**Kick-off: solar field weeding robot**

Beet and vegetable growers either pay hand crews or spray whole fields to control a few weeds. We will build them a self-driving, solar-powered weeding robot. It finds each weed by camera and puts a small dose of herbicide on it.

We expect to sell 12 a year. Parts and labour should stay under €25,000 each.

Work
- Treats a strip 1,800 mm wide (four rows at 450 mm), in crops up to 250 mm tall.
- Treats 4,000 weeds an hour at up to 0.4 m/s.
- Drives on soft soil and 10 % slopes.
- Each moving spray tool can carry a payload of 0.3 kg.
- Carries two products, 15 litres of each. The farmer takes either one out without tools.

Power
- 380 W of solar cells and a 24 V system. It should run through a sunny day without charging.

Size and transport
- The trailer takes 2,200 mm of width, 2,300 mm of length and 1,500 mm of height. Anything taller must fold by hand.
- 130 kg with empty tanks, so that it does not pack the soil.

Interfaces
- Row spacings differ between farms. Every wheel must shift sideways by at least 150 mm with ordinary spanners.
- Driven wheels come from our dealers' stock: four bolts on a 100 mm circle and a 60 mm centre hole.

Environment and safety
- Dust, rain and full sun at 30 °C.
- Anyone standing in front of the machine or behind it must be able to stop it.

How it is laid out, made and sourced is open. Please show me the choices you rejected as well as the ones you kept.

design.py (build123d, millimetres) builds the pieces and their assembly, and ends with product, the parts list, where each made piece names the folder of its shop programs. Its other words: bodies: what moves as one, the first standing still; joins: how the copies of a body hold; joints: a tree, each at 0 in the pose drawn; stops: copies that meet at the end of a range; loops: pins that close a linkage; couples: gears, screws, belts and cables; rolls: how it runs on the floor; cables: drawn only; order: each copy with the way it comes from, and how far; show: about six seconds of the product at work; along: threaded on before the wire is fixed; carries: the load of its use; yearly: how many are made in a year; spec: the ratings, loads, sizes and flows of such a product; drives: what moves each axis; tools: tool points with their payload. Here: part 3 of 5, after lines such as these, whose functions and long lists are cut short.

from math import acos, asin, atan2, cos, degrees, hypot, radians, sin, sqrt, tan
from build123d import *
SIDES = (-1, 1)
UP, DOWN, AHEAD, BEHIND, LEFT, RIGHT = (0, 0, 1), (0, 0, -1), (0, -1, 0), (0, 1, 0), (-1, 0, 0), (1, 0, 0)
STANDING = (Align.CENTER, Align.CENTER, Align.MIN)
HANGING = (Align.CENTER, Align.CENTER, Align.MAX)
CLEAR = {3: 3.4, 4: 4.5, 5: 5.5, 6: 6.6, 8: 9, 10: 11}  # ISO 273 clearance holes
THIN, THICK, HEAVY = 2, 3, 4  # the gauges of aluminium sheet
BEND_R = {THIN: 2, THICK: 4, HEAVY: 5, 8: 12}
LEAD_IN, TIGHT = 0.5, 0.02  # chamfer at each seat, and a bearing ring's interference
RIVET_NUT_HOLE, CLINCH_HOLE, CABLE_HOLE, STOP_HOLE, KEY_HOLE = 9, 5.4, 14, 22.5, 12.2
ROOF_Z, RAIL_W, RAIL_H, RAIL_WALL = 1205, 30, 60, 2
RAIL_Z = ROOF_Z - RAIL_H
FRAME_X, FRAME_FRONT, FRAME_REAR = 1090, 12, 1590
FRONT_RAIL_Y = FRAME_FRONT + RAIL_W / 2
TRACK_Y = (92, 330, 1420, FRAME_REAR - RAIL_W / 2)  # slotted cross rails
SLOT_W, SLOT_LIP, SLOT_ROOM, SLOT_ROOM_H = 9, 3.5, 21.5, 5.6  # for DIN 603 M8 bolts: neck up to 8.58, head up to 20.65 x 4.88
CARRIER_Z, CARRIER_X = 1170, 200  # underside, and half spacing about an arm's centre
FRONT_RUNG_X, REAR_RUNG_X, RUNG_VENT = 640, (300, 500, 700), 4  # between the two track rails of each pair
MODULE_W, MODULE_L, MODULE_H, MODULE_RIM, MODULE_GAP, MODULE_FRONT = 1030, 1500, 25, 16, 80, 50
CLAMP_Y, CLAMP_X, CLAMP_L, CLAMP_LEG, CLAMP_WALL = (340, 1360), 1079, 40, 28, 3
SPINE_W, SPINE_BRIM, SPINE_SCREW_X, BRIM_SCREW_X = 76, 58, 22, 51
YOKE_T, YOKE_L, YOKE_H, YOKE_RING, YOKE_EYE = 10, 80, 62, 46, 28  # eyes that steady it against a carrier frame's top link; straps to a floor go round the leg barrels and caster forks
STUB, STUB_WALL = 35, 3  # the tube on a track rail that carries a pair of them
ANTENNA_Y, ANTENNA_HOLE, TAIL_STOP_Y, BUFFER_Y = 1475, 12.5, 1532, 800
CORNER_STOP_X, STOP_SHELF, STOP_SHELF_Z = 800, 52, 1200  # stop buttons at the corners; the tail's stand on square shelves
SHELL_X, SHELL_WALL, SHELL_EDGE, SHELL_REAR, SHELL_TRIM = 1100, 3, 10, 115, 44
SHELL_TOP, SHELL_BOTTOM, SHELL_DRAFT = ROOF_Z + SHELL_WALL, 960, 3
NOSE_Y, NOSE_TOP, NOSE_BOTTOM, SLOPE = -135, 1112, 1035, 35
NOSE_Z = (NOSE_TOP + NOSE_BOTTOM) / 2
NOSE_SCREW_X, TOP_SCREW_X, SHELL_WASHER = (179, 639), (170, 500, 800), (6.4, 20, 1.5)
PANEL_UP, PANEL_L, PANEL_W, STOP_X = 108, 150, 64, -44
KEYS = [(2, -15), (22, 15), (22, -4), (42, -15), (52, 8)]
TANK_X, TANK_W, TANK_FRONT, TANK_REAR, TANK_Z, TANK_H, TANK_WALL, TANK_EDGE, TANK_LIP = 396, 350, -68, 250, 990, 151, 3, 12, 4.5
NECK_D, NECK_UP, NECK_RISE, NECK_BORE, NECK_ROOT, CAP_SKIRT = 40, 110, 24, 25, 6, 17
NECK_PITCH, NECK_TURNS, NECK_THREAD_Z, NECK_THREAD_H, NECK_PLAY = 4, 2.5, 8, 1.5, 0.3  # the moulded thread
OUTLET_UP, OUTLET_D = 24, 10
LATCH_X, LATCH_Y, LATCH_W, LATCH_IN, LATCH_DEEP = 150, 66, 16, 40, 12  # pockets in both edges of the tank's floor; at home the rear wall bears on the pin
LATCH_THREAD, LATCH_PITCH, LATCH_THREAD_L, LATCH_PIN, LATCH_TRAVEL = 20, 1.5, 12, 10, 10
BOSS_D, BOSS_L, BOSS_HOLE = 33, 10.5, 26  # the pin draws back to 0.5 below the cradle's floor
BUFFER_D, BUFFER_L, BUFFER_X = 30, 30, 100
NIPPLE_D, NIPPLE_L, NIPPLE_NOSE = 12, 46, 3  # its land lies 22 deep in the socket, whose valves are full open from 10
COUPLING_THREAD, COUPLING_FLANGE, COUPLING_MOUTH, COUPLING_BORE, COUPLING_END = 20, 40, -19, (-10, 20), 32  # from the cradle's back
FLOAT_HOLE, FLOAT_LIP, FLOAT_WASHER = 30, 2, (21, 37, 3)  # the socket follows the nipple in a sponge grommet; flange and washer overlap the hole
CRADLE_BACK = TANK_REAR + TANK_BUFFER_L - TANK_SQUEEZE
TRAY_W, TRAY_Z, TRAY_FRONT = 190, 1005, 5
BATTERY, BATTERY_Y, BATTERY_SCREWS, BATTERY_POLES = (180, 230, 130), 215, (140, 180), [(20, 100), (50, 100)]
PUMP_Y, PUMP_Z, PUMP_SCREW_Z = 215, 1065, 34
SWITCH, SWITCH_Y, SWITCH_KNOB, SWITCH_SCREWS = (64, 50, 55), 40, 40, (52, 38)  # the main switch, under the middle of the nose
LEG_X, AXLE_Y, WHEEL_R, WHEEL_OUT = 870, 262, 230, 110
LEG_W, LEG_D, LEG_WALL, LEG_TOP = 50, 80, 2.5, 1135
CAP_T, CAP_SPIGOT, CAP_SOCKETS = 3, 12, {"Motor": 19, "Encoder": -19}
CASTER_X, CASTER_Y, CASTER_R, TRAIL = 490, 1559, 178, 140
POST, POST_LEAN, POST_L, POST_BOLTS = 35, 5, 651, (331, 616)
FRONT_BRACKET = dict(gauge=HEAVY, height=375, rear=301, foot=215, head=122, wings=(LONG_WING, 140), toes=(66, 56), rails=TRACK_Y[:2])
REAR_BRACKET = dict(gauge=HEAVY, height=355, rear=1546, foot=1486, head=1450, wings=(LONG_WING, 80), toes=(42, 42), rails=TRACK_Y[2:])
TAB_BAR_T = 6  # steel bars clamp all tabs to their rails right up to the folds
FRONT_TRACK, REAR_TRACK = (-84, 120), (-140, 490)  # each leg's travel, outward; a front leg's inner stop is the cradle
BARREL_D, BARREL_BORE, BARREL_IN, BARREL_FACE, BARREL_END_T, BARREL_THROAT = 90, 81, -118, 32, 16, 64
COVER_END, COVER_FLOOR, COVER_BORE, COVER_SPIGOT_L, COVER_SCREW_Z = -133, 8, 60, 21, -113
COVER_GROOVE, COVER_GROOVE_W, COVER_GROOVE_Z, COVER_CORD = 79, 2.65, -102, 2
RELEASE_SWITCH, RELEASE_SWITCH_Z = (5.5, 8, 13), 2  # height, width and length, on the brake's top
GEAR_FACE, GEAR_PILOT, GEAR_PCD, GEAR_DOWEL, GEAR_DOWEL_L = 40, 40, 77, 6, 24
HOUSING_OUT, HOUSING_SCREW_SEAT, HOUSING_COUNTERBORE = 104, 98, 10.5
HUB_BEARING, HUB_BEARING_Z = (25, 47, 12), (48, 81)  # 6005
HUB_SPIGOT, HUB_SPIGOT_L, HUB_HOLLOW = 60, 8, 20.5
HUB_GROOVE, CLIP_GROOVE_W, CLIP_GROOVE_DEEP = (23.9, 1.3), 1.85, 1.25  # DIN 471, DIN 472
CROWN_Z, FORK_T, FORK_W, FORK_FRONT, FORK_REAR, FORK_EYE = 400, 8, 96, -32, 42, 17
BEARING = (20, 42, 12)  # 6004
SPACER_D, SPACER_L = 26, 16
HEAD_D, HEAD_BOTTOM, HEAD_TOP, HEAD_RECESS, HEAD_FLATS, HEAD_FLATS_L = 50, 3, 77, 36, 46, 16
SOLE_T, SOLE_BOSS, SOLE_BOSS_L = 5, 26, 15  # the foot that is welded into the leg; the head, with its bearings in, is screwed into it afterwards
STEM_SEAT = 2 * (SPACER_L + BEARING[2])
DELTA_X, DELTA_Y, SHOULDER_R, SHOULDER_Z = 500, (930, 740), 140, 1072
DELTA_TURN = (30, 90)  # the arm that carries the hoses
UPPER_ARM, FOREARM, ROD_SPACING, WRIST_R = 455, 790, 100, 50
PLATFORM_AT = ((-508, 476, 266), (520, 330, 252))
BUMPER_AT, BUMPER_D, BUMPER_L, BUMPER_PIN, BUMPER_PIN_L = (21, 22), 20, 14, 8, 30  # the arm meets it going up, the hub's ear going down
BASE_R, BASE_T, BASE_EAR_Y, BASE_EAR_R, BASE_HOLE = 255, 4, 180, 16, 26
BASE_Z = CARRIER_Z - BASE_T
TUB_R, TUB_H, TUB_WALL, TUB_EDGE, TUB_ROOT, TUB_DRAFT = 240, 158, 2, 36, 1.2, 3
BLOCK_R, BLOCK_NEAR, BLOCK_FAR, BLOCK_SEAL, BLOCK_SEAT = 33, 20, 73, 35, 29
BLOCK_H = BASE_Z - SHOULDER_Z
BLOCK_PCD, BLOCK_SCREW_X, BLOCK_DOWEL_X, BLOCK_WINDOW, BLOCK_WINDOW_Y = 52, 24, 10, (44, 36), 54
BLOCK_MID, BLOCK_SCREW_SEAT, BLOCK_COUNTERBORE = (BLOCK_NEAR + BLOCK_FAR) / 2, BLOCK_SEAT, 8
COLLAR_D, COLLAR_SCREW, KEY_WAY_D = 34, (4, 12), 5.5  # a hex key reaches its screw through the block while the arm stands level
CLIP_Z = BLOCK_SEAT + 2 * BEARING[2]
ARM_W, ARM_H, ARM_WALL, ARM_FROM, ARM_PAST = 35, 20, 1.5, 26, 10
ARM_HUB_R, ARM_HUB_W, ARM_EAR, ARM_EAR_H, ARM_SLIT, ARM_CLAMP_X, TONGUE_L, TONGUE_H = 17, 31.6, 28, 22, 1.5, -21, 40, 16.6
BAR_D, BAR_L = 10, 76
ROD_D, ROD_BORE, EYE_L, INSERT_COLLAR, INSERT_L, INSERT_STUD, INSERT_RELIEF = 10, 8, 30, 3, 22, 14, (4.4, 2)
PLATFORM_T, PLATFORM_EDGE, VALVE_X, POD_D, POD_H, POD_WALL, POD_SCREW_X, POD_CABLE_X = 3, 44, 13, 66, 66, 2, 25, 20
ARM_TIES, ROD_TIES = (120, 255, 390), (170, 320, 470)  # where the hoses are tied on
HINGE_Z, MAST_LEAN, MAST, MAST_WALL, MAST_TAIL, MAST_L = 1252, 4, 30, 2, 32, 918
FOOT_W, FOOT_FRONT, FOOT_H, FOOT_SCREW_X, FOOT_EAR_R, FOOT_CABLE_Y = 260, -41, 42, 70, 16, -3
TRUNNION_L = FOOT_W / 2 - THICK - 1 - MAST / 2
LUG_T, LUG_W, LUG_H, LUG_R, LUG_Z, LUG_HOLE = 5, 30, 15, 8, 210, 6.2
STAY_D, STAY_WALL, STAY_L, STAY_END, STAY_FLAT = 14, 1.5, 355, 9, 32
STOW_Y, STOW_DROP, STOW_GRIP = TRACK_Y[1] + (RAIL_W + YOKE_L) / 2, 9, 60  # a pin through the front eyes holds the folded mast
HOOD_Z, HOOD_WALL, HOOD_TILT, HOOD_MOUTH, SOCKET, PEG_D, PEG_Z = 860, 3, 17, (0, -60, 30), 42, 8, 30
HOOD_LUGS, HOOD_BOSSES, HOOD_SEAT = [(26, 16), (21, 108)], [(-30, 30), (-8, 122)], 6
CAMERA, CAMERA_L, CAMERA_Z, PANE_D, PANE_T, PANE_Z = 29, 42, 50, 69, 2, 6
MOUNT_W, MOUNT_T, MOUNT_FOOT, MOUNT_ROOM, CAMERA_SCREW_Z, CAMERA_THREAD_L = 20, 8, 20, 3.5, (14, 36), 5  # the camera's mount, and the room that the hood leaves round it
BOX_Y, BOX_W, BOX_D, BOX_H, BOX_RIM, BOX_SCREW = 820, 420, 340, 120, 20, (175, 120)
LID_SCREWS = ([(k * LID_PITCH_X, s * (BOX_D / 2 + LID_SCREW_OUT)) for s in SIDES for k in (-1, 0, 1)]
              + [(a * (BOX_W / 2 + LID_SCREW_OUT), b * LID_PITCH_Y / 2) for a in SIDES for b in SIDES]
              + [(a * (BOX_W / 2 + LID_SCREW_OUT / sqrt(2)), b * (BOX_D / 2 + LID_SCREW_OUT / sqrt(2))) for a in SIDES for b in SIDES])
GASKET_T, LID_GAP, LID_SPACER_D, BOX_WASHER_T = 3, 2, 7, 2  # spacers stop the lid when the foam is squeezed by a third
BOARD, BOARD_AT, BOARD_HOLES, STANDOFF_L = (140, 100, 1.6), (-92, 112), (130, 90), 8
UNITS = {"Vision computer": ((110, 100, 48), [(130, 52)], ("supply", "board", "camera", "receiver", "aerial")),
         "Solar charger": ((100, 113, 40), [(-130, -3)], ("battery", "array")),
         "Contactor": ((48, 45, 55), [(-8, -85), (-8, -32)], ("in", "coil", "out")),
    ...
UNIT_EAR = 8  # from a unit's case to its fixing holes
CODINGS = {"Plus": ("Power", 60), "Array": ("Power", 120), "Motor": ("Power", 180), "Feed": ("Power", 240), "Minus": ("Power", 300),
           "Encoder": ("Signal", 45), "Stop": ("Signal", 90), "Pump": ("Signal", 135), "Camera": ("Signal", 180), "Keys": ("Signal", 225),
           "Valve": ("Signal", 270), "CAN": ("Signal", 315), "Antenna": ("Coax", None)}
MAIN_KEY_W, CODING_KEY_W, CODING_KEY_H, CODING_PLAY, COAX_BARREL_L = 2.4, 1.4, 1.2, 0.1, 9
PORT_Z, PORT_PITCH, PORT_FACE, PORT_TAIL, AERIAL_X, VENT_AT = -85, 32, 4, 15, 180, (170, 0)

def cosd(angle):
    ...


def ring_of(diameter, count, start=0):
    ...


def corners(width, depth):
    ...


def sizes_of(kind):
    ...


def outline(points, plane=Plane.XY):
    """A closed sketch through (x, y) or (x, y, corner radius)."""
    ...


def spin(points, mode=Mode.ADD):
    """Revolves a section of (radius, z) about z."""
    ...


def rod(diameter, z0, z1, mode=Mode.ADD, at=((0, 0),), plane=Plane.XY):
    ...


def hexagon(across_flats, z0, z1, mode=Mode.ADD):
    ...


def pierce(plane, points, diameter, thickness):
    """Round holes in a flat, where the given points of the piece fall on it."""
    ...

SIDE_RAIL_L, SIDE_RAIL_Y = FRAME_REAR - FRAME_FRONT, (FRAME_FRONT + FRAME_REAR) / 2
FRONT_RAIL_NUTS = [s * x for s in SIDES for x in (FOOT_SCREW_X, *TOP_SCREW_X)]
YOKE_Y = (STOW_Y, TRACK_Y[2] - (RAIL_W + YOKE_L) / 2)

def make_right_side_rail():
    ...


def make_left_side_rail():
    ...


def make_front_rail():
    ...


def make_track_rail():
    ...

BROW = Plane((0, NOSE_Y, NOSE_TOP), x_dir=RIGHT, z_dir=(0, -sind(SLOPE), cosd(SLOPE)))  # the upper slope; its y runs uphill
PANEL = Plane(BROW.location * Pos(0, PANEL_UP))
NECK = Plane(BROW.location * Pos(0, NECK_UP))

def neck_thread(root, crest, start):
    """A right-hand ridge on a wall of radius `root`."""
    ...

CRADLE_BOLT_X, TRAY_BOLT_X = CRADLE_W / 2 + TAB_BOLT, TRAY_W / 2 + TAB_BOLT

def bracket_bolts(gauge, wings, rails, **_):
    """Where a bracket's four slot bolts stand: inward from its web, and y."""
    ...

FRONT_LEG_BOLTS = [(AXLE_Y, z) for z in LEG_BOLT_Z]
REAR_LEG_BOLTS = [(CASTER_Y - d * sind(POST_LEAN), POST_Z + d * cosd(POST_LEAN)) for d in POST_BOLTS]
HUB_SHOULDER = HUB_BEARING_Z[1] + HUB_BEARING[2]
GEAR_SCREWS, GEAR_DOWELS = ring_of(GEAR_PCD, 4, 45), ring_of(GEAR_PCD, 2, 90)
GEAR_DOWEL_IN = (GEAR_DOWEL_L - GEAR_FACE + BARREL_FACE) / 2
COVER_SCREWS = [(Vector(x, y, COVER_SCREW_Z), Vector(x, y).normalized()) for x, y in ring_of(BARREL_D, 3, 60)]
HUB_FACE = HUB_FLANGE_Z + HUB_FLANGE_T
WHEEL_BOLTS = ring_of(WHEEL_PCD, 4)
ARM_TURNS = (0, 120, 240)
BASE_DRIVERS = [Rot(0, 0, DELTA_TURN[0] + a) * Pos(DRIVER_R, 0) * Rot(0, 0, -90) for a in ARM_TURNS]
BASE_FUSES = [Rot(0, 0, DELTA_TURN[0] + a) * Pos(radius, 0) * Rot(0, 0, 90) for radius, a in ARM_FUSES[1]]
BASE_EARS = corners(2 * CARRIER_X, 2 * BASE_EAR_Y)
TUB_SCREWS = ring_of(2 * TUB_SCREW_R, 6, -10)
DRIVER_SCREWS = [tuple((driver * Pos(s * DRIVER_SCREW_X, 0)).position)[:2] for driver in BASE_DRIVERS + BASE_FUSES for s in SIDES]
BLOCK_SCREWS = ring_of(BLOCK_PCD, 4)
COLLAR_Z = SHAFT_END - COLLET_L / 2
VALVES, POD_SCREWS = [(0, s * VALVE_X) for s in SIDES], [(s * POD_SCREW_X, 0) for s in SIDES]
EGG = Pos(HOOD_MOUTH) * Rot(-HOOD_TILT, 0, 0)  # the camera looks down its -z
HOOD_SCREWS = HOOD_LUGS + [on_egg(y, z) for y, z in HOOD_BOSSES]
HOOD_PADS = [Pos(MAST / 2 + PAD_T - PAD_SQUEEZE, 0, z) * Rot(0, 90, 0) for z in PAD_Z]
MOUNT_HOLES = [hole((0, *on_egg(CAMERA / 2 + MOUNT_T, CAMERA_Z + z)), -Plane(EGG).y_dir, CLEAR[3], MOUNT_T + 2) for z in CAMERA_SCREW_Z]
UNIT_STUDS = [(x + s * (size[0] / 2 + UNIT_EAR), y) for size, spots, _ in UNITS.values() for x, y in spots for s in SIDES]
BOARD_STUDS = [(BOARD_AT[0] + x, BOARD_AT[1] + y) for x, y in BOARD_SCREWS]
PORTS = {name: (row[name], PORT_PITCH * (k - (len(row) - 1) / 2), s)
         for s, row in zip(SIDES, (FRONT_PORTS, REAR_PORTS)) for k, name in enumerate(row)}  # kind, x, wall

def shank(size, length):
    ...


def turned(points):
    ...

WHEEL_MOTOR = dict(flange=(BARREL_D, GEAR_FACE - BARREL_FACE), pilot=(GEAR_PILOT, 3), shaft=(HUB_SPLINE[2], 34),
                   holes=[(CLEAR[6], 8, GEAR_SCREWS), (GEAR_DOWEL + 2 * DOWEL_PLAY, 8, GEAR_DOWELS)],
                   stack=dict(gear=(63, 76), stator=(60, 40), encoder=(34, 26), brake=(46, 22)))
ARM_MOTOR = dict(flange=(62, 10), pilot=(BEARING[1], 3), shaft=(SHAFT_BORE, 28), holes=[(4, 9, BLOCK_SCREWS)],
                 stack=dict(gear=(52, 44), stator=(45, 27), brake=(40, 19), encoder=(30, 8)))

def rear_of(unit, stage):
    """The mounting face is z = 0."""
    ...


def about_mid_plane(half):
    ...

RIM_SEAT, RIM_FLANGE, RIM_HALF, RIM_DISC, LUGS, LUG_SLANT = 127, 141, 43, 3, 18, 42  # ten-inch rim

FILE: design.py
def make_drive_rim():
    face = HUB_FACE - WHEEL_OUT
    with BuildPart() as rim:
        spin(about_mid_plane([(112, 18), (RIM_SEAT, 26), (RIM_SEAT, RIM_HALF), (RIM_FLANGE, RIM_HALF), (RIM_FLANGE, RIM_HALF + 4, 1.5),
                              (RIM_SEAT - 2.5, RIM_HALF + 2.5, 3), (RIM_SEAT - 2.5, 27.5), (109.5, 19.5)]))
        spin([(110, face), (92, face), (81, face + 10), (71, face + 10), (64, face + RIM_DISC), (HUB_SPIGOT / 2 + 0.1, face + RIM_DISC),
              (HUB_SPIGOT / 2 + 0.1, face), (65.5, face), (72.5, face + 7), (80, face + 7), (91, face - RIM_DISC), (110, face - RIM_DISC)])
        with BuildSketch(Plane.XY.offset(face + RIM_DISC)) as beads:
            with PolarLocations(52, 4, 45):
                SlotOverall(34, 14)
        extrude(beads.sketch, 3, taper=45)  # pressed between the bolts
        rod(CLEAR[10], face, face + RIM_DISC, Mode.SUBTRACT, WHEEL_BOLTS)
        rod(8, 18, 42, at=ring_of(228, 1, 45))  # valve
    return rim.part


def make_drive_tyre():
    with BuildPart() as lug:
        spin(about_mid_plane([(186, 50), (192, 58), (WHEEL_R - 7, 56), (WHEEL_R - 2, 38), (WHEEL_R, 18)]))
        with Locations(Pos(-WHEEL_R, 0, 36) * Rot(-LUG_SLANT, 0, 0)):
            Box(120, 15, 110, mode=Mode.INTERSECT)
    lugs = [lug.part]
    while len(lugs) < 2 * LUGS:
        lugs.append(lugs[-1].mirror(Plane.XY).rotate(Axis.Z, 180 / LUGS))
    with BuildPart() as tyre:
        spin(about_mid_plane([(RIM_SEAT, RIM_HALF), (RIM_FLANGE + 1, RIM_HALF), (164, 58, 40), (196, 53.5), (WHEEL_R - 20, 45), (WHEEL_R - 14, 27)]))
        add(lugs)
        spin(about_mid_plane([(RIM_SEAT, RIM_HALF - 10), (166, 49), (198, 43), (WHEEL_R - 23, 24)]), Mode.SUBTRACT)
    return tyre.part


CASTER_HUB = FORK_W / 2 - SPACER_L


def make_caster_rim():
    seat = BEARING[1] / 2 - TIGHT
    with BuildPart() as rim:
        spin(about_mid_plane([(102, 26), (112, 26), (112, 30), (99, 30), (94, 12)]))
        with PolarLocations(60, 12):
            Box(74, 6, 22)  # spokes
        with PolarLocations(94, 24):
            Box(12, 3, 46)  # ribs under the bead seats
        rod(54, -CASTER_HUB, CASTER_HUB)
        spin(about_mid_plane([(18.5, CASTER_HUB - BEARING[2]), (seat, CASTER_HUB - BEARING[2]), (seat, CASTER_HUB), (0, CASTER_HUB)]), Mode.SUBTRACT)
    return rim.part


def make_caster_tyre():
    with BuildPart() as tyre:
        spin(about_mid_plane([(102, 26), (113, 26), (134, 44, 30), (CASTER_R, 34, 30)]))
        spin(about_mid_plane([(102, 19), (135, 35), (160, 27), (CASTER_R - 9, 8)]), Mode.SUBTRACT)
        for r, z in about_mid_plane([(CASTER_R - 2.5, 5), (CASTER_R - 3, 15), (CASTER_R - 6.5, 24)]):
            spin([(r, z - 1), (CASTER_R + 1, z - 1), (CASTER_R + 1, z + 1), (r, z + 1)], Mode.SUBTRACT)  # ribbed tread
        with PolarLocations(CASTER_R - 8, 60):
            with Locations(*[Pos(0, 0, s * 32) * Rot(0, -s * 55, 0) for s in SIDES]):
                Box(8, 3, 16, mode=Mode.SUBTRACT)  # sipes across both shoulders
    return tyre.part


BALL_D, STUD_SEAT, STUD_THREAD = 12, (ROD_SPACING - BAR_L) / 2, 8


def make_rod_eye():
    with BuildPart() as eye:
        rod(18, -2.2, 2.2, plane=Plane.YZ)
        spin([(0, 7), (2, 7), (ROD_D / 2, 18), (ROD_D / 2, EYE_L), (3, EYE_L), (3, EYE_L - INSERT_STUD - 1), (0, EYE_L - INSERT_STUD - 1)])
        Sphere(BALL_D / 2 + 0.03, rotation=(0, 90, 0), mode=Mode.SUBTRACT)
    return eye.part


def make_ball_stud():
    with BuildPart() as stud:
        Sphere(BALL_D / 2)
        spin([(0, 0), (2.25, 0), (2.25, -8.5), (4, -10.5), (4, -STUD_SEAT), (2.5, -STUD_SEAT), (2.5, -STUD_SEAT - STUD_THREAD), (0, -STUD_SEAT - STUD_THREAD)])
        hexagon(3, 2.5, BALL_D, Mode.SUBTRACT)
    return stud.part


VALVE_H = 78


def make_dosing_valve():
    return turned([(1, -11), (4.85, -11), (4.85, 0), (10, 0), (10, 56), (5, 58), (5, VALVE_H), (2, VALVE_H), (2, 64), (1, 64)])


def make_nozzle():
    with BuildPart() as nozzle:
        hexagon(13, -11, 0)
        spin([(0, -11), (5, -11), (2.5, -22), (0, -22)])
        rod(9.7, -9, 0, Mode.SUBTRACT)  # G1/8
        spin([(0, -9), (1.5, -9), (1.5, -19), (0.25, -20), (0.25, -21), (1.25, -22), (0, -22)], Mode.SUBTRACT)  # from 100 above it wets a patch 54 across
    return nozzle.part


JUNCTION_Y = 1280
MODULE_THREADS = [(s * ((MODULE_W + MODULE_GAP) / 2 - BRIM_SCREW_X), y - MODULE_FRONT - MODULE_L / 2) for s in SIDES for y in CLAMP_Y]


def make_solar_module():
    with BuildPart() as module:
        Box(MODULE_W, MODULE_L, MODULE_H, align=STANDING)
        Box(MODULE_W - 2 * MODULE_RIM, MODULE_L - 2 * MODULE_RIM, MODULE_H, align=STANDING, mode=Mode.SUBTRACT)
        rod(4, MODULE_H - 10, MODULE_H, Mode.SUBTRACT, MODULE_THREADS)
    return module.part


def make_solar_laminate():
    with BuildPart() as laminate:
        with Locations((0, 0, MODULE_H - 1)):
            Box(MODULE_W - 2 * MODULE_RIM, MODULE_L - 2 * MODULE_RIM, 4, align=HANGING)
        with Locations((0, JUNCTION_Y - MODULE_FRONT - MODULE_L / 2, MODULE_H - 5)):
            Box(100, 80, 18, align=HANGING)  # junction box
    return laminate.part


def make_module_clamp():
    with BuildPart() as clamp:
        angle = [(0, 0), (CLAMP_LEG, 0), (CLAMP_LEG, CLAMP_WALL), (CLAMP_WALL, CLAMP_WALL), (CLAMP_WALL, CLAMP_LEG), (0, CLAMP_LEG)]
        extrude(outline(angle, Plane.ZX), CLAMP_L / 2, both=True)
        pierce(Plane.XY, [(FRAME_X - CLAMP_X, 0)], CLEAR[6], CLAMP_WALL)
    return clamp.part


def make_tank_cap():
    core = NECK_D / 2 + NECK_PLAY
    thread = neck_thread(core + NECK_THREAD_H, core, NECK_THREAD_Z - NECK_RISE + NECK_PITCH / 2 + NECK_PLAY)
    with BuildPart() as cap:
        with BuildSketch(Plane.XY.offset(-10)) as lobes:
            Circle(40)
            with PolarLocations(58, 6):
                Circle(24, mode=Mode.SUBTRACT)
            fillet(lobes.vertices(), 7)
        extrude(amount=18)
        fillet(cap.edges().group_by(Axis.Z)[-1], 4)
        rod(NECK_D + 10, -CAP_SKIRT, 0)
        rod(2 * (core + NECK_THREAD_H), -CAP_SKIRT, 0, Mode.SUBTRACT)
        add(thread)
    return cap.part


def make_tank_nipple():
    r = NIPPLE_D / 2
    return turned([(2, -TANK_WALL), (OUTLET_D / 2, -TANK_WALL), (OUTLET_D / 2, 0), (11, 0), (11, 4), (r, 4, 1.5), (r, NIPPLE_L - NIPPLE_NOSE), (r - 2, NIPPLE_L), (2, NIPPLE_L)])


def make_tank_socket():
    """Its funnel finds a nipple that is 7 off centre."""
    seat, r, rim, (start, floor) = -THIN - FLOAT_LIP, COUPLING_THREAD / 2, COUPLING_FLANGE / 2, COUPLING_BORE
    return turned([(11.5, COUPLING_MOUTH), (13, COUPLING_MOUTH), (13, seat - 3), (rim, seat - 3), (rim, seat), (r, seat), (r, floor + 3), (5.5, floor + 3),
                   (5.5, COUPLING_END), (2, COUPLING_END), (2, floor), (NIPPLE_D / 2 + 0.1, floor), (NIPPLE_D / 2 + 0.1, start)])


def make_socket_grommet():
    r, bore, front = FLOAT_HOLE / 2, COUPLING_THREAD / 2, -THIN - FLOAT_LIP
    return turned([(bore, front), (r + 3, front), (r + 3, -THIN), (r, -THIN), (r, 0), (r + 2, 0), (r, FLOAT_LIP), (bore, FLOAT_LIP)])


def make_latch_body():
    with BuildPart() as body:
        shank(LATCH_THREAD, LATCH_THREAD_L)
        hexagon(24, 0, 6)
        rod(LATCH_PIN + 0.06, -LATCH_THREAD_L, 6, Mode.SUBTRACT)
    return body.part


def make_latch_plunger():
    r, tip = LATCH_PIN / 2, -LATCH_THREAD_L - LATCH_TRAVEL
    return turned([(0, tip), (r - 0.6, tip), (r, tip + 0.6), (r, 6.3), (9.6, 6.3), (9.6, 16), (15.5, 22), (15.5, 31, 6), (0, 34)])


PUMP_AXIS, PUMP_PORT, PUMP_HEAD, PUMP_TAIL, FILTER_L = 26, 12, 45, -60, 50


def make_pump():
    with BuildPart() as pump:
        Box(40, 2 * PUMP_SCREW_Z + 12, 4, align=STANDING)
        rod(CLEAR[4], 0, 4, Mode.SUBTRACT, [(0, s * PUMP_SCREW_Z) for s in SIDES])
        rod(38, PUMP_TAIL, 0, at=[(0, PUMP_AXIS)], plane=Plane.YZ)
        Box(PUMP_HEAD, 50, 48, align=(Align.MIN, Align.CENTER, Align.MIN))
        rod(9.7, PUMP_HEAD - 9, PUMP_HEAD, Mode.SUBTRACT, [(s * PUMP_PORT, PUMP_AXIS) for s in SIDES], Plane.YZ)  # G1/8
    return pump.part


def make_filter():
    return turned([(2, -8), (4.85, -8), (4.85, 0), (11, 0), (11, 36), (6, 40), (6, FILTER_L), (2, FILTER_L)])


def make_battery():
    with BuildPart() as battery:
        Box(*BATTERY, align=STANDING)
        fillet(battery.edges().filter_by(Axis.Z), 8)
        rod(6, 0, 12, Mode.SUBTRACT, corners(*BATTERY_SCREWS))
        with Locations(*[(x, -BATTERY[1] / 2, z) for x, z in BATTERY_POLES]):
            Box(22, 16, 22)  # keyed power sockets
    return battery.part


def terminal_x(unit, name):
    size, _, names = unit
    return size[0] * ((names.index(name) + 0.5) / len(names) - 0.5)


def make_unit(unit):
    """A cased module with two mounting ears and a row of keyed sockets or covered studs."""
    (width, depth, height), _, names = unit
    with BuildPart() as case:
        Box(width, depth, height - 6, align=HANGING)
        fillet(case.edges().filter_by(Axis.Z), 3)
        with Locations(*[(terminal_x(unit, name), 0) for name in names]):
            Box(min(width / len(names) - 2, 20), 14, height, align=HANGING)
        Box(width + 2 * UNIT_EAR + 12, 20, 3, align=HANGING)
        rod(CLEAR[4], -3, 0, Mode.SUBTRACT, [(s * (width / 2 + UNIT_EAR), 0) for s in SIDES])
    return case.part

def coding_keys(kind, play, mode):
    """Ribs in the foot of a socket, or their ways in a plug."""
    angle, mate = CODINGS[kind][1], sizes_of(kind)["mate"]
    for turn, width in ((0, MAIN_KEY_W), (angle, CODING_KEY_W)):
        with Locations(Rot(0, 0, turn) * Pos(mate / 2 - CODING_KEY_H - play, 0, play)):
            Box(CODING_KEY_H + 0.5, width + 2 * play, 5, align=(Align.MIN, Align.CENTER, Align.MAX), mode=mode)


def make_panel_socket(kind):
    size = sizes_of(kind)
    with BuildPart() as socket:
        shank(size["thread"], PORT_TAIL)
        hexagon(size["flats"], 0, PORT_FACE)
        if kind == "Antenna":
            rod(size["mate"], PORT_FACE, PORT_FACE + COAX_BARREL_L)
        else:
            rod(size["mate"], -5, PORT_FACE, Mode.SUBTRACT)
            coding_keys(kind, 0, Mode.ADD)
    return socket.part


def make_angled_plug(kind):
    """Its cable leaves along x. The ring that screws it home is drawn in one with it"""
    mate, body, turn, arm = (sizes_of(kind)[name] for name in ("mate", "body", "turn", "arm"))
    with BuildPart() as plug:
        rod(body, PORT_FACE, turn - body / 2)
        rod(body - 2, PORT_FACE, turn + body / 2)
        fillet(plug.edges().sort_by(Axis.Z)[-1], 2)
        rod(body - 6, 0, arm, at=[(0, turn)], plane=Plane.YZ)
        if kind == "Antenna":
            rod(mate, PORT_FACE, PORT_FACE + COAX_BARREL_L, Mode.SUBTRACT)
        else:
            rod(mate, -4, PORT_FACE)
            coding_keys(kind, CODING_PLAY, Mode.SUBTRACT)
    return plug.part


def make_vent():
    with BuildPart() as vent:
        shank(12, 10)
        hexagon(17, 0, 6)
    return vent.part


ARM_BUNDLE = about_mid_plane([(-ARM_H / 2, -ARM_W / 2, 1), (ARM_H / 2, -ARM_W / 2, 1), (ARM_H / 2 + 4.6, -6, 2)])
ROD_BUNDLE = about_mid_plane([(-ROD_D / 2, -5.8, 4.5), (18.4, -2.2, 2)])


def make_cable_tie(bundle):
    with BuildPart() as tie:
        with BuildSketch() as strap:
            offset(outline(bundle), 1.2)
            add(outline(bundle), mode=Mode.SUBTRACT)
        extrude(strap.sketch, 1.8, both=True)
        with Locations((bundle[0][0] - 0.6, 0)):
            Box(4.6, 6.4, 6.2, align=(Align.MAX, Align.CENTER, Align.CENTER))
    return tie.part


def make_grommet():
    r = BASE_HOLE / 2
    return turned([(9, -3), (r, -3), (r + 0.8, 0), (r, 0), (r, BASE_T), (r + 3, BASE_T), (r + 3, BASE_T + 2), (9, BASE_T + 2)])


def make_cable_bush():
    r, end = CABLE_HOLE / 2, -RAIL_W - THICK - 1
    return turned([(4, end), (r - LEAD_IN, end), (r, end + 1), (r, 0), (r + 2, 0), (r + 2, 1.5), (4, 1.5)])


STOP_DEEP, KEY_DEEP = 40, 22


def make_stop_body():
    return turned([(0, -STOP_DEEP), (10, -STOP_DEEP), (10, -14), (11, -14), (11, 0), (15, 0), (15, 9), (7.05, 9), (7.05, -8), (0, -8)])


def make_stop_head():
    return turned([(0, -4), (7, -4), (7, 13), (19, 13), (19, 31, 5), (0, 33)])


def make_corner_stop():
    """The same button, with its head drawn in one with it."""
    return turned([(0, -STOP_DEEP), (10, -STOP_DEEP), (10, -14), (11, -14), (11, 0), (15, 0), (15, 9), (7, 9), (7, 13), (19, 13), (19, 31, 5), (0, 33)])


def make_key():
    return turned([(0, -KEY_DEEP), (5, -KEY_DEEP), (5, -12), (6, -12), (6, 0), (8, 0), (7.5, 2.5), (5, 2.5), (4.5, 4.5), (0, 5)])


def make_isolator():
    with BuildPart() as switch:
        Box(*SWITCH, align=STANDING)
        fillet(switch.edges().filter_by(Axis.Z), 4)
        rod(10.06, 0, 20, Mode.SUBTRACT)
        rod(4, 0, 10, Mode.SUBTRACT, corners(*SWITCH_SCREWS))
    return switch.part


def make_isolator_knob():
    r = SWITCH_KNOB / 2
    with BuildPart() as knob:
        spin([(0, 19), (5, 19), (5, -0.3), (r, -0.3), (r - 2, -14), (0, -14)])
        with Locations((0, 0, -14)):
            Box(8, 2 * r - 6, 22, align=HANGING)
    return knob.part


def make_camera():
    with BuildPart() as camera:
        Box(CAMERA, CAMERA, CAMERA_L, align=STANDING)
        spin([(0, 0), (11, 0), (11, -6), (16, -8), (16, -34), (13, -34), (12, -31), (0, -32)])  # lens
        rod(3, CAMERA / 2 - CAMERA_THREAD_L, CAMERA / 2, Mode.SUBTRACT, [(z, 0) for z in CAMERA_SCREW_Z], Plane.ZX)  # M3
    return camera.part


def make_gnss_antenna():
    return turned([(0, -12), (6, -12), (6, 0), (21, 0), (21, 88, 8), (0, 88)])


def make_radio_antenna():
    return turned([(0, -10), (6, -10), (6, 0), (10, 0), (8, 50, 5), (0, 50)])


# Where everything stands

def frame(origin, z, x=None):
    return Plane(origin, x_dir=x, z_dir=z).location


def within(frames, *places):
    return [f * p for f in frames for p in places]


def spots(points, z=0, turn=Location()):
    return [Pos(x, y, z) * turn for x, y in points]


def point(place, x=0, y=0, z=0):
    return list((place * Pos(x, y, z)).position)


def way(place, direction=UP):
    return list((place * Pos(direction)).position - place.position)


FLIP = Rot(180, 0, 0)
DELTAS = [Pos(s * DELTA_X, y, BASE_Z) * Rot(0, 0, 90 + 90 * s) for s, y in zip(SIDES, DELTA_Y)]
SHOULDERS = [Pos(s * DELTA_X, y, SHOULDER_Z) * Rot(0, 0, turn + a) * Pos(SHOULDER_R, 0) * Rot(90, 0, 0)
             for s, y, turn in zip(SIDES, DELTA_Y, DELTA_TURN) for a in ARM_TURNS]


def shoulder_angle(k, platform):
    """How far below level arm k stands when its platform is at the given point."""
    d = (SHOULDERS[k].inverse() * Pos(platform)).position + Vector(WRIST_R, 0)
    return degrees(atan2(-d.Y, d.X) - acos((d.length ** 2 + UPPER_ARM ** 2 - FOREARM ** 2) / (2 * UPPER_ARM * hypot(d.X, d.Y))))


def eye_at(ball, other, bar):
    along, across = (other.position - ball.position).normalized(), Vector(way(bar))
    return frame(ball.position, along, across - along * across.dot(along))


ANGLES = [shoulder_angle(k, PLATFORM_AT[k // 3]) for k in range(6)]
ARMS = [shoulder * Rot(0, 0, -angle) for shoulder, angle in zip(SHOULDERS, ANGLES)]
ELBOWS = within(ARMS, Pos(UPPER_ARM, 0))
PLATFORMS = [Pos(at) * Rot(0, 0, turn) for at, turn in zip(PLATFORM_AT, DELTA_TURN)]
WRISTS = within(PLATFORMS, *[Rot(0, 0, a) * Pos(WRIST_R, 0) * Rot(90, 0, 0) for a in ARM_TURNS])
BAR_ENDS = Pos(0, 0, ROD_SPACING / 2), FLIP * Pos(0, 0, ROD_SPACING / 2)
BALL_PAIRS = list(zip(within(ELBOWS, *BAR_ENDS), within(WRISTS, *BAR_ENDS)))
EYES = [eye for top, bottom in BALL_PAIRS for eye in (eye_at(top, bottom, top), eye_at(bottom, top, top))]

DRIVES = [frame((s * LEG_X, AXLE_Y, WHEEL_R), (s, 0, 0), UP) for s in SIDES]
LEG_PORTS = {kind: [frame((s * LEG_X, AXLE_Y + y, LEG_TOP + CAP_T), UP, (-s, 0, 0)) for s in SIDES] for kind, y in CAP_SOCKETS.items()}
CASTERS = [Pos(s * CASTER_X, CASTER_Y, CROWN_Z) for s in SIDES]
CASTER_AXLES = [frame((s * CASTER_X, CASTER_Y + TRAIL, CASTER_R), RIGHT, UP) for s in SIDES]
FRONT_WEB, REAR_WEB = LEG_X + LEG_W / 2, CASTER_X + POST / 2
TANKS = [Pos(s * TANK_X, 0) for s in SIDES]
LATCHES = [frame((s * (TANK_X + LATCH_X), LATCH_Y, TANK_Z - THIN - BOSS_L), DOWN) for s in SIDES]
SOCKETS = within(TANKS, frame((0, CRADLE_BACK + THIN, TANK_Z + OUTLET_UP), BEHIND))
TANK_BUFFERS = within(TANKS, *[frame((s * BUFFER_X, CRADLE_BACK, TANK_Z + OUTLET_UP), AHEAD) for s in SIDES])
PUMPS = [frame((s * (TRAY_W / 2 + THIN), PUMP_Y, PUMP_Z), (s, 0, 0), BEHIND) for s in SIDES]
FILTERS = [pump * Pos(PUMP_HEAD, s * v * PUMP_PORT, PUMP_AXIS) * Rot(0, 90, 0) for s, pump in zip(SIDES, PUMPS) for v in SIDES]  # inlet, then outlet
ISOLATOR = Pos(0, SWITCH_Y, TRAY_Z + THIN)
BOX = Pos(0, BOX_Y, CARRIER_Z)
BOX_PORTS = {name: BOX * frame((x, s * BOX_D / 2, PORT_Z), (0, s, 0), UP) for name, (_, x, s) in PORTS.items()}
CONNECTIONS = ([(f"{hand} front leg", kind, places[k], CAP_T) for k, hand in enumerate(("left", "right")) for kind, places in LEG_PORTS.items()]
               + [("box", PORTS[name][0], place, THIN) for name, place in BOX_PORTS.items()])  # what carries it, kind, place, wall
AERIALS = [BOX * frame((s * AERIAL_X, BOX_D / 2, PORT_Z), BEHIND) for s in SIDES]
VENT = BOX * Pos(*VENT_AT, -BOX_H - LID_GAP - THIN) * FLIP
SPINE_FLOOR = ROOF_Z + THIN
ANTENNA = Pos(0, ANTENNA_Y, SPINE_FLOOR)
STOPS = [PANEL.location * Pos(STOP_X, 0, THIN), Pos(0, TAIL_STOP_Y, SPINE_FLOOR)]  # in the middle, then at the nose's and the tail's corners
STOPS += [BROW.location * Pos(s * CORNER_STOP_X, PANEL_UP) for s in SIDES] + [Pos(s * CORNER_STOP_X, FRAME_REAR + STOP_SHELF / 2, STOP_SHELF_Z) for s in SIDES]
KEY_PLACES = within([PANEL.location], *spots(KEYS, THIN))
MODULES = [Pos(s * (MODULE_W + MODULE_GAP) / 2, MODULE_FRONT + MODULE_L / 2, ROOF_Z) for s in SIDES]
HINGE = Pos(0, FRONT_RAIL_Y, HINGE_Z) * Rot(MAST_LEAN, 0, 0)
TRUNNIONS = [HINGE * Rot(0, 90 * s, 0) * Pos(0, 0, MAST / 2) for s in SIDES]
HOOD = HINGE * Pos(0, 0, HOOD_Z)
STAY_TOP = Vector(point(HINGE, 0, MAST / 2 + LUG_H, LUG_Z))
STAY_RISE = degrees(asin((STAY_TOP.Z - SPINE_FLOOR - LUG_H) / STAY_L))
STAY_FOOT = Vector(0, STAY_TOP.Y + STAY_L * cosd(STAY_RISE), SPINE_FLOOR + LUG_H)
LUG_X = -STAY_WALL - 0.1 - LUG_T

# Bolts in the rails' slots: what each holds, x, y, and the thickness under its nut
TRACK_CLAMPS = [(f"{side} {end} leg", s * (web + x), y, HEAVY + TAB_BAR_T) for end, web, sizes in (("front", FRONT_WEB, FRONT_BRACKET), ("rear", REAR_WEB, REAR_BRACKET))
                for s, side in zip(SIDES, ("left", "right")) for x, y in bracket_bolts(**sizes)]
TRACK_CLAMPS += [(cradle, s * TANK_X + v * CRADLE_BOLT_X, y, THIN) for s, cradle in zip(SIDES, ("left cradle", "right cradle")) for v in SIDES for y in TRACK_Y[:2]]
TRACK_CLAMPS += [("tray", s * TRAY_BOLT_X, y, THIN) for s in SIDES for y in TRACK_Y[:2]]
WASHER_D, WASHER_T = 24, 2.5
FRONT_HEEL, REAR_HEEL = FRONT_WEB - BEND_R[HEAVY], REAR_WEB - BEND_R[HEAVY]  # the tabs' outer ends
TAB_BARS = [[Pos(s * (heel - wing / 2), y, RAIL_Z - HEAVY - TAB_BAR_T) for s in SIDES]
            for heel, sizes in ((FRONT_HEEL, FRONT_BRACKET), (REAR_HEEL, REAR_BRACKET)) for wing, y in zip(sizes["wings"], sizes["rails"])]  # rail by rail
TRACK_ENDS = [(FRONT_HEEL + FRONT_TRACK[1] + WASHER_D / 2, TRACK_Y[0]), (REAR_HEEL - REAR_BRACKET["wings"][0] + REAR_TRACK[0] - WASHER_D / 2, TRACK_Y[2]),
              (REAR_HEEL + REAR_TRACK[1] + WASHER_D / 2, TRACK_Y[2])]
TRACK_STOPS = [("stop", s * x, y, WASHER_T) for s in SIDES for x, y in TRACK_ENDS]
SLOT_BOLTS = TRACK_CLAMPS + TRACK_STOPS
LEG_BOLTS = [[frame((s * x, y, z), (s, 0, 0)) for s in SIDES for y, z in bolts] for x, bolts in ((FRONT_WEB + HEAVY, FRONT_LEG_BOLTS), (REAR_WEB + HEAVY, REAR_LEG_BOLTS))]
SPINE_SCREWS = [(s * SPINE_SCREW_X, y) for y in TRACK_Y for s in SIDES]
CLAMP_SCREWS = [(s * CLAMP_X, y) for s in SIDES for y in CLAMP_Y]
BOX_SCREWS = corners(2 * BOX_SCREW[0], 2 * BOX_SCREW[1])
NOSE_SCREWS = [frame((s * x, NOSE_Y, NOSE_Z), AHEAD) for s in SIDES for x in NOSE_SCREW_X]
TOP_SCREWS = [Pos(s * x, FRONT_RAIL_Y, SHELL_TOP) for s in SIDES for x in TOP_SCREW_X]
RIVET_NUTS = ([("Front rail-1", Pos(x, FRONT_RAIL_Y, ROOF_Z)) for x in FRONT_RAIL_NUTS]
              + [(f"Track rail-{TRACK_Y.index(y) + 1}", Pos(x, y, ROOF_Z)) for x, y in SPINE_SCREWS]
              + [("Left side rail-1" if x < 0 else "Right side rail-1", Pos(x, y, ROOF_Z)) for x, y in CLAMP_SCREWS]
              + [(f"{side} carrier-{1 + (x > 0)}", Pos(s * DELTA_X + x, centre + y, CARRIER_Z) * FLIP) for s, side, centre in zip(SIDES, ("Left", "Right"), DELTA_Y) for x, y in BASE_EARS]
              + [(f"Box bearer-{1 + (y > 0)}", BOX * Pos(x, y) * FLIP) for x, y in BOX_SCREWS])
MOTOR_PARTS = ("gear case", "planet carrier", "rotor", "stator", "brake", "encoder")


def behind(places, thickness):
    """Where the nuts of parts that go through a panel sit."""
    return within(places, Pos(0, 0, -thickness) * FLIP)


def motor_places(prefix, unit, faces):
    return {f"{prefix} {name}": within(faces, Pos(0, 0, rear_of(unit, name) if name in unit["stack"] else 0)) for name in MOTOR_PARTS}


def connector_piece(kind, part):
    """Connectors of one size share their nut."""
    return f"{CODINGS[kind][0] if part == 'nut' else kind} {part}"


def connector_places():
    places = {}
    for _, kind, place, thickness in CONNECTIONS:
        for part, at in (("socket", [place]), ("plug", [place]), ("nut", behind([place], thickness))):
            places.setdefault(connector_piece(kind, part), []).extend(at)
    return places


AT = {
    "Left side rail": [Pos(RAIL_W / 2 - FRAME_X, SIDE_RAIL_Y, ROOF_Z - RAIL_H / 2)],
    "Right side rail": [Pos(FRAME_X - RAIL_W / 2, SIDE_RAIL_Y, ROOF_Z - RAIL_H / 2)],
    "Front rail": [Pos(0, FRONT_RAIL_Y, ROOF_Z - RAIL_W / 2)],
    "Track rail": [Pos(0, y, RAIL_Z) for y in TRACK_Y],
    "Front rung": [Pos(s * FRONT_RUNG_X, sum(TRACK_Y[:2]) / 2, ROOF_Z - RAIL_H / 2) for s in SIDES],
    "Rear rung": [Pos(s * x, sum(TRACK_Y[2:]) / 2, ROOF_Z - RAIL_H / 2) for s in SIDES for x in REAR_RUNG_X],
    "Left carrier": [Pos(-DELTA_X + s * CARRIER_X, TRACK_Y[1] + RAIL_W / 2, CARRIER_Z + RAIL_W / 2) for s in SIDES],
    "Right carrier": [Pos(DELTA_X + s * CARRIER_X, TRACK_Y[1] + RAIL_W / 2, CARRIER_Z + RAIL_W / 2) for s in SIDES],
    "Box bearer": [BOX * Pos(0, s * BOX_SCREW[1], RAIL_W / 2) for s in SIDES],
    "Rail plug": [frame((s * (FRAME_X - RAIL_W / 2), FRAME_REAR, ROOF_Z - RAIL_H / 2), BEHIND, RIGHT) for s in SIDES],
    "Rivet nut": [place for _, place in RIVET_NUTS],
    "Slot bolt": [Pos(x, y, RAIL_Z + SLOT_LIP) for _, x, y, _ in SLOT_BOLTS],
    "Slot nut": [Pos(x, y, RAIL_Z - grip) * FLIP for _, x, y, grip in SLOT_BOLTS],
    "Stop washer": [Pos(x, y, RAIL_Z - grip) for _, x, y, grip in TRACK_STOPS],
    "Solar module": MODULES,
    "Solar laminate": MODULES,
    "Module clamp": [Pos(s * FRAME_X, y, ROOF_Z + CLAMP_LEG) * Rot(0, 0, 90 + 90 * s) * FLIP for s in SIDES for y in CLAMP_Y],
    "Clamp screw": spots(CLAMP_SCREWS, ROOF_Z + CLAMP_LEG),
    "Spine": [Pos(0, MODULE_FRONT, ROOF_Z)],
    "Brim screw": [Pos(s * BRIM_SCREW_X, y, SPINE_FLOOR + MODULE_H) for s in SIDES for y in CLAMP_Y],
    "Spine screw": spots(SPINE_SCREWS, SPINE_FLOOR),
    "Eye bearer": [Pos(0, y, ROOF_Z - STUB / 2) for y in YOKE_Y],
    "Lashing eye": within([Pos(0, y, ROOF_Z) * Rot(0, 0, turn) for y, turn in zip(YOKE_Y, (0, 180))], *[frame((x, 0, 0), RIGHT, BEHIND) for x in (-STUB / 2 - YOKE_T, STUB / 2)]),
    "Stow pin": [frame((STUB / 2 + YOKE_T, STOW_Y, HINGE_Z - STOW_DROP), RIGHT)],
    "Stop shelf": [Pos(s * CORNER_STOP_X, FRAME_REAR, STOP_SHELF_Z - HEAVY) for s in SIDES],
    "Mast buffer": [Pos(0, BUFFER_Y, SPINE_FLOOR)],
    "Buffer nut": [Pos(0, BUFFER_Y, ROOF_Z) * FLIP],
    "GNSS antenna": [ANTENNA],
    "Radio antenna": AERIALS,
    "Antenna nut": behind([ANTENNA] + AERIALS, THIN),

    "Nose shell": [Pos()],
    "Shell spacer": within(NOSE_SCREWS + TOP_SCREWS, Pos(0, 0, -SHELL_WALL)),
    "Shell washer": NOSE_SCREWS + TOP_SCREWS,
    "Nose screw": within(NOSE_SCREWS, Pos(0, 0, SHELL_WASHER[2])),
    "Shell screw": within(TOP_SCREWS, Pos(0, 0, SHELL_WASHER[2])),
    "Control plate": [PANEL.location],
    "Stop button": STOPS[:2],
    "Stop button head": STOPS[:2],
    "Corner stop": STOPS[2:],
    "Switch nut": behind(STOPS[:1], THIN + SHELL_WALL) + behind(STOPS[1:2], THIN) + behind(STOPS[2:4], SHELL_WALL) + behind(STOPS[4:], HEAVY),
    "Push button": KEY_PLACES,
    "Button nut": behind(KEY_PLACES, THIN + SHELL_WALL),
    "Left cradle": [TANKS[0] * Pos(0, 0, TANK_Z - THIN)],
    "Right cradle": [TANKS[1] * Pos(0, 0, TANK_Z - THIN)],
    "Cradle nut": behind(NOSE_SCREWS, SHELL_WALL + THIN),
    "Latch boss": behind(LATCHES, BOSS_L),
    "Latch body": LATCHES,
    "Latch plunger": LATCHES,
    "Tank socket": SOCKETS,
    "Socket grommet": SOCKETS,
    "Socket washer": within(SOCKETS, Pos(0, 0, FLOAT_LIP)),
    "Socket nut": within(SOCKETS, Pos(0, 0, FLOAT_LIP + FLOAT_WASHER[2])),
    "Tank buffer": TANK_BUFFERS,
    "Tank buffer nut": behind(TANK_BUFFERS, THIN),
    "Tank": TANKS,
    "Tank grip": TANKS,
    "Tank nipple": within(TANKS, frame((0, TANK_REAR, TANK_Z + OUTLET_UP), BEHIND)),
    "Tank cap": within(TANKS, NECK.location * Pos(0, 0, NECK_RISE)),
    "Battery tray": [Pos(0, 0, TRAY_Z)],
    "Battery": [Pos(0, BATTERY_Y, TRAY_Z + THIN)],
    "Battery screw": within([Pos(0, BATTERY_Y)], *spots(corners(*BATTERY_SCREWS), TRAY_Z, FLIP)),
    "Isolator": [ISOLATOR],
    "Isolator knob": [ISOLATOR],
    "Isolator screw": within([ISOLATOR], *spots(corners(*SWITCH_SCREWS), -THIN, FLIP)),
    "Pump": PUMPS,
    "Filter": FILTERS,
    "Pump screw": within(PUMPS, *[Pos(0, s * PUMP_SCREW_Z, 4) for s in SIDES]),
    "Pump nut": within(PUMPS, *[Pos(0, s * PUMP_SCREW_Z, -THIN) * FLIP for s in SIDES]),

    "Left front bracket": [Pos(-FRONT_WEB, 0, RAIL_Z)],
    "Right front bracket": [Pos(FRONT_WEB, 0, RAIL_Z)],
    "Long clamp bar": TAB_BARS[0] + TAB_BARS[2],
    "Short clamp bar": TAB_BARS[1],
    "Front leg": [Pos(s * LEG_X, AXLE_Y, WHEEL_R) for s in SIDES],
    "Leg cap": [Pos(s * LEG_X, AXLE_Y, LEG_TOP) for s in SIDES],
    "Front sleeve": within(LEG_BOLTS[0], Pos(0, 0, -HEAVY)),
    "Front leg bolt": LEG_BOLTS[0],
    "Front leg nut": behind(LEG_BOLTS[0], LEG_W + HEAVY),
    "Leg barrel": DRIVES,
    "Barrel dowel": within(DRIVES, *spots(GEAR_DOWELS, BARREL_FACE - GEAR_DOWEL_IN)),
    "Drive housing": DRIVES,
    "Motor cover": DRIVES,
    "Barrel screw": within(DRIVES, *[frame(at, out) for at, out in COVER_SCREWS]),
    "Release seal": within(DRIVES, Pos(0, 0, COVER_END)),
    "Brake release": within(DRIVES, Pos(0, 0, GEAR_FACE + rear_of(WHEEL_MOTOR, "brake"))),
    "Release switch": within(DRIVES, Pos(0, 0, GEAR_FACE + rear_of(WHEEL_MOTOR, "brake") + RELEASE_SWITCH_Z)),
    "Cover seal": within(DRIVES, Pos(0, 0, COVER_GROOVE_Z + COVER_GROOVE_W / 2)),
    **motor_places("Wheel", WHEEL_MOTOR, within(DRIVES, Pos(0, 0, GEAR_FACE))),
    "Wheel motor screw": within(DRIVES, *spots(GEAR_SCREWS, HOUSING_SCREW_SEAT)),
    "Hub bearing inner": within(DRIVES, *[Pos(0, 0, z) for z in HUB_BEARING_Z]),
    "Hub bearing outer": within(DRIVES, *[Pos(0, 0, z) for z in HUB_BEARING_Z]),
    "Hub spacer": within(DRIVES, Pos(0, 0, HUB_BEARING_Z[0] + HUB_BEARING[2])),
    "Housing circlip": within(DRIVES, Pos(0, 0, HUB_SHOULDER + 0.05)),
    "Hub circlip": within(DRIVES, Pos(0, 0, HUB_BEARING_Z[0] - HUB_GROOVE[1] + 0.05)),
    "Hub seal": within(DRIVES, Pos(0, 0, HOUSING_OUT - 1) * FLIP),
    "Wheel hub": DRIVES,
    "Hub plug": within(DRIVES, Pos(0, 0, HUB_FACE + HUB_SPIGOT_L)),
    "Drive rim": within(DRIVES, Pos(0, 0, WHEEL_OUT)),
    "Drive tyre": [frame((s * (LEG_X + WHEEL_OUT), AXLE_Y, WHEEL_R), RIGHT, UP) for s in SIDES],
    "Wheel bolt": within(DRIVES, *spots(WHEEL_BOLTS, HUB_FACE + RIM_DISC)),

    "Left rear bracket": [Pos(-REAR_WEB, 0, RAIL_Z)],
    "Right rear bracket": [Pos(REAR_WEB, 0, RAIL_Z)],
    "Rear clamp bar": TAB_BARS[3],
    "Rear leg": within(CASTERS, Pos(0, 0, HEAD_TOP + SOLE_T) * Rot(POST_LEAN, 0, 0)),
    "Leg plug": within(CASTERS, Pos(0, 0, HEAD_TOP + SOLE_T) * Rot(POST_LEAN, 0, 0) * Pos(0, 0, POST_L)),
    "Rear sleeve": within(LEG_BOLTS[1], Pos(0, 0, -HEAVY)),
    "Rear leg bolt": LEG_BOLTS[1],
    "Rear leg nut": behind(LEG_BOLTS[1], POST + HEAVY),
    "Leg foot": within(CASTERS, Pos(0, 0, HEAD_TOP)),
    "Caster head": CASTERS,
    "Swivel sleeve": within(CASTERS, Pos(0, 0, STEM_SEAT / 2)),
    "Caster stem": CASTERS,
    "Swivel bearing inner": within(CASTERS, Pos(0, 0, SPACER_L), Pos(0, 0, STEM_SEAT - BEARING[2])),
    "Swivel bearing outer": within(CASTERS, Pos(0, 0, SPACER_L), Pos(0, 0, STEM_SEAT - BEARING[2])),
    "Caster spacer": [place for caster, axle in zip(CASTERS, CASTER_AXLES)
                      for place in (caster, caster * Pos(0, 0, STEM_SEAT / 2), axle * Pos(0, 0, CASTER_HUB), axle * FLIP * Pos(0, 0, CASTER_HUB))],
    "Swivel circlip": within(CASTERS, Pos(0, 0, SPACER_L - CLIP_GROOVE_W + 0.05)),
    "Swivel seal": within(CASTERS, Pos(0, 0, HEAD_BOTTOM + 1)),
    "Caster fork": CASTERS,
    "Stem nut": behind(CASTERS, FORK_T),
    "Caster axle": CASTER_AXLES,
    "Axle screw": within(CASTER_AXLES, *[turn * Pos(0, 0, FORK_W / 2 + FORK_T) for turn in (Pos(), FLIP)]),
    "Caster bearing inner": within(CASTER_AXLES, *[turn * Pos(0, 0, CASTER_HUB - BEARING[2]) for turn in (Pos(), FLIP)]),
    "Caster bearing outer": within(CASTER_AXLES, *[turn * Pos(0, 0, CASTER_HUB - BEARING[2]) for turn in (Pos(), FLIP)]),
    "Caster rim": CASTER_AXLES,
    "Caster tyre": CASTER_AXLES,

    "Arm base": DELTAS,
    "Base screw": within(DELTAS, *spots(BASE_EARS, 0, FLIP)),
    "Grommet": DELTAS,
    "Arm cover": DELTAS,
    "Cover screw": within(DELTAS, *spots(TUB_SCREWS, -TUB_WALL, FLIP)),
    "Arm driver": within(DELTAS, *BASE_DRIVERS),
    "Arm fuse block": within(DELTAS, *BASE_FUSES),
    "Driver screw": within(DELTAS, *spots(DRIVER_SCREWS, -3, FLIP)),
    "Shoulder block": SHOULDERS,
    "Block screw": within(SHOULDERS, *[frame((s * BLOCK_SCREW_X, BLOCK_H + BASE_T, BLOCK_MID), BEHIND) for s in SIDES]),
    "Block dowel": within(SHOULDERS, *[frame((s * BLOCK_DOWEL_X, BLOCK_H + BASE_T, BLOCK_MID), AHEAD) for s in SIDES]),
    "Shoulder bearing inner": within(SHOULDERS, Pos(0, 0, BLOCK_SEAT), Pos(0, 0, BLOCK_SEAT + BEARING[2])),
    "Shoulder bearing outer": within(SHOULDERS, Pos(0, 0, BLOCK_SEAT), Pos(0, 0, BLOCK_SEAT + BEARING[2])),
    "Shoulder seal": within(SHOULDERS, Pos(0, 0, BLOCK_NEAR + LEAD_IN)),
    "Shoulder shaft": ARMS,
    "Shaft circlip": within(ARMS, Pos(0, 0, CLIP_Z + 0.05)),
    "Shaft collar": within(ARMS, Pos(0, 0, COLLAR_Z)),
    "Collar screw": within(ARMS, frame((*COLLAR_SCREW, COLLAR_Z), RIGHT)),
    "Block circlip": within(SHOULDERS, Pos(0, 0, CLIP_Z + 0.05)),
    "Block plug": within(SHOULDERS, frame((BLOCK_R, COLLAR_SCREW[1], COLLAR_Z), RIGHT)),
    "Bumper pin": within(SHOULDERS, Pos(*BUMPER_AT, BLOCK_NEAR - BUMPER_L)),
    "Bumper": within(SHOULDERS, Pos(*BUMPER_AT, BLOCK_NEAR - BUMPER_L)),
    **motor_places("Arm", ARM_MOTOR, within(SHOULDERS, Pos(0, 0, BLOCK_FAR) * FLIP * Rot(0, 0, -90))),
    "Arm motor screw": within(SHOULDERS, *spots(BLOCK_SCREWS, BLOCK_SCREW_SEAT, FLIP)),
    "Arm hub": ARMS,
    "Hub pin": within(ARMS, frame((0, 16, 0), AHEAD)),
    "Hub screw": within(ARMS, frame((ARM_CLAMP_X, ARM_EAR_H / 2, 0), BEHIND)),
    "Upper arm": ARMS,
    "Cross bar": ELBOWS + WRISTS,
    "Ball stud": [ball for pair in BALL_PAIRS for ball in pair],
    "Rod eye": EYES,
    "Rod insert": within(EYES, Pos(0, 0, EYE_L)),
    "Forearm rod": within(EYES[::2], Pos(0, 0, EYE_L + INSERT_COLLAR)),
    "Arm tie": within(ARMS[::3], *[frame((x, 0, 0), RIGHT, BEHIND) for x in ARM_TIES]),
    "Rod tie": within(EYES[::12], *[frame((0, 0, z), UP, LEFT) for z in ROD_TIES]),
    "Platform": within(PLATFORMS, Pos(0, 0, -PLATFORM_T / 2)),
    "Dosing valve": within(PLATFORMS, *spots(VALVES, PLATFORM_T / 2)),
    "Nozzle": within(PLATFORMS, *spots(VALVES, -PLATFORM_T / 2)),
    "Spray head": within(PLATFORMS, Pos(0, 0, PLATFORM_T / 2)),
    "Head insert": within(PLATFORMS, *spots(POD_SCREWS, PLATFORM_T / 2, FLIP)),
    "Head screw": within(PLATFORMS, *spots(POD_SCREWS, -PLATFORM_T / 2, FLIP)),

    "Mast foot": [Pos(0, FRONT_RAIL_Y, ROOF_Z)],
    "Foot screw": [Pos(s * FOOT_SCREW_X, FRONT_RAIL_Y, ROOF_Z + THICK) for s in SIDES],
    "Cable bush": [Pos(0, FRONT_RAIL_Y + FOOT_CABLE_Y, ROOF_Z + THICK)],
    "Pivot bush": within(TRUNNIONS, Pos(0, 0, TRUNNION_L)),
    "Pivot screw": within(TRUNNIONS, Pos(0, 0, TRUNNION_L)),
    "Mast": [HINGE],
    "Mast trunnion": TRUNNIONS,
    "Mast brace": [HINGE * Pos(0, -MAST / 2) * Rot(90, 0, 0)],
    "Stay lug": [HINGE * frame((LUG_X, MAST / 2, LUG_Z), RIGHT, DOWN), frame((LUG_X, STAY_FOOT.Y, SPINE_FLOOR), RIGHT, BEHIND)],
    "Mast stay": [frame(STAY_FOOT, STAY_TOP - STAY_FOOT, RIGHT)],
    "Stay grip": [frame(STAY_FOOT, STAY_TOP - STAY_FOOT, RIGHT)],
    "Stay bolt": [frame(STAY_FOOT + Vector(STAY_WALL + 0.1, 0), RIGHT)],
    "Stay nut": [frame(STAY_FOOT + Vector(LUG_X, 0), LEFT)],
    "Stay pin": [frame(STAY_TOP + Vector(STAY_WALL + 0.1, 0), RIGHT)],
    "Left hood": [HOOD],
    "Right hood": [HOOD],
    "Hood pad": within([HOOD], *HOOD_PADS),
    "Hood insert": [HOOD * frame((0, y, z), RIGHT) for y, z in HOOD_SCREWS],
    "Hood screw": [HOOD * frame((HOOD_SEAT, y, z), RIGHT) for y, z in HOOD_SCREWS],
    "Camera mount": [HOOD],
    "Camera": [HOOD * EGG * Pos(0, 0, CAMERA_Z)],
    "Camera screw": [HOOD * frame(h["at"], -Vector(h["along"])) for h in MOUNT_HOLES],
    "Camera window": [HOOD * EGG * Pos(0, 0, PANE_Z)],

    "Electronics box": [BOX],
    "Box rim": [BOX * Pos(0, 0, -BOX_H)],
    "Box washer": within([BOX], *spots(BOX_SCREWS, -THIN, FLIP)),
    "Box screw": within([BOX], *spots(BOX_SCREWS, -THIN - BOX_WASHER_T, FLIP)),
    "Unit stud": within([BOX], *spots(UNIT_STUDS, 0, FLIP)),
    "Lid nut": within([BOX], *spots(LID_SCREWS, THICK - BOX_H)),

    **{name: within([BOX], *spots(places, -THIN)) for name, (_, places, _) in UNITS.items()},
    "Unit nut": within([BOX], *spots(UNIT_STUDS, -THIN - 3, FLIP)),
    "Board stud": within([BOX], *spots(BOARD_STUDS, 0, FLIP)),
    "Board spacer": within([BOX], *spots(BOARD_STUDS, -STANDOFF_L)),
    "Control board": [BOX * Pos(*BOARD_AT, -STANDOFF_L) * FLIP],
    "Board nut": within([BOX], *spots(BOARD_STUDS, -STANDOFF_L - BOARD[2], FLIP)),
    **connector_places(),
    "Lid gasket": [BOX * Pos(0, 0, -BOX_H - (LID_GAP + GASKET_T) / 2)],
    "Lid spacer": within([BOX], *spots(LID_SCREWS, -BOX_H - LID_GAP)),
    "Box lid": [BOX * Pos(0, 0, -BOX_H - LID_GAP - THIN)],
    "Vent": [VENT],
    "Vent nut": behind([VENT], THIN),
    "Lid screw": within([BOX], *spots(LID_SCREWS, -BOX_H - LID_GAP - THIN, FLIP)),
}
AT["Arm planet carrier"] = within(ARMS, Pos(0, 0, BLOCK_FAR) * FLIP)  # its key turns with the arm


def copies(piece, name):
    return [place * piece for place in AT[name]]


if __name__ == "__main__":
    assembly = Compound(children=[
        *copies(make_left_side_rail(), "Left side rail"),  # Left side rail
        *copies(make_right_side_rail(), "Right side rail"),  # Right side rail
        *copies(make_front_rail(), "Front rail"),  # Front rail
        *copies(make_track_rail(), "Track rail"),  # Track rail
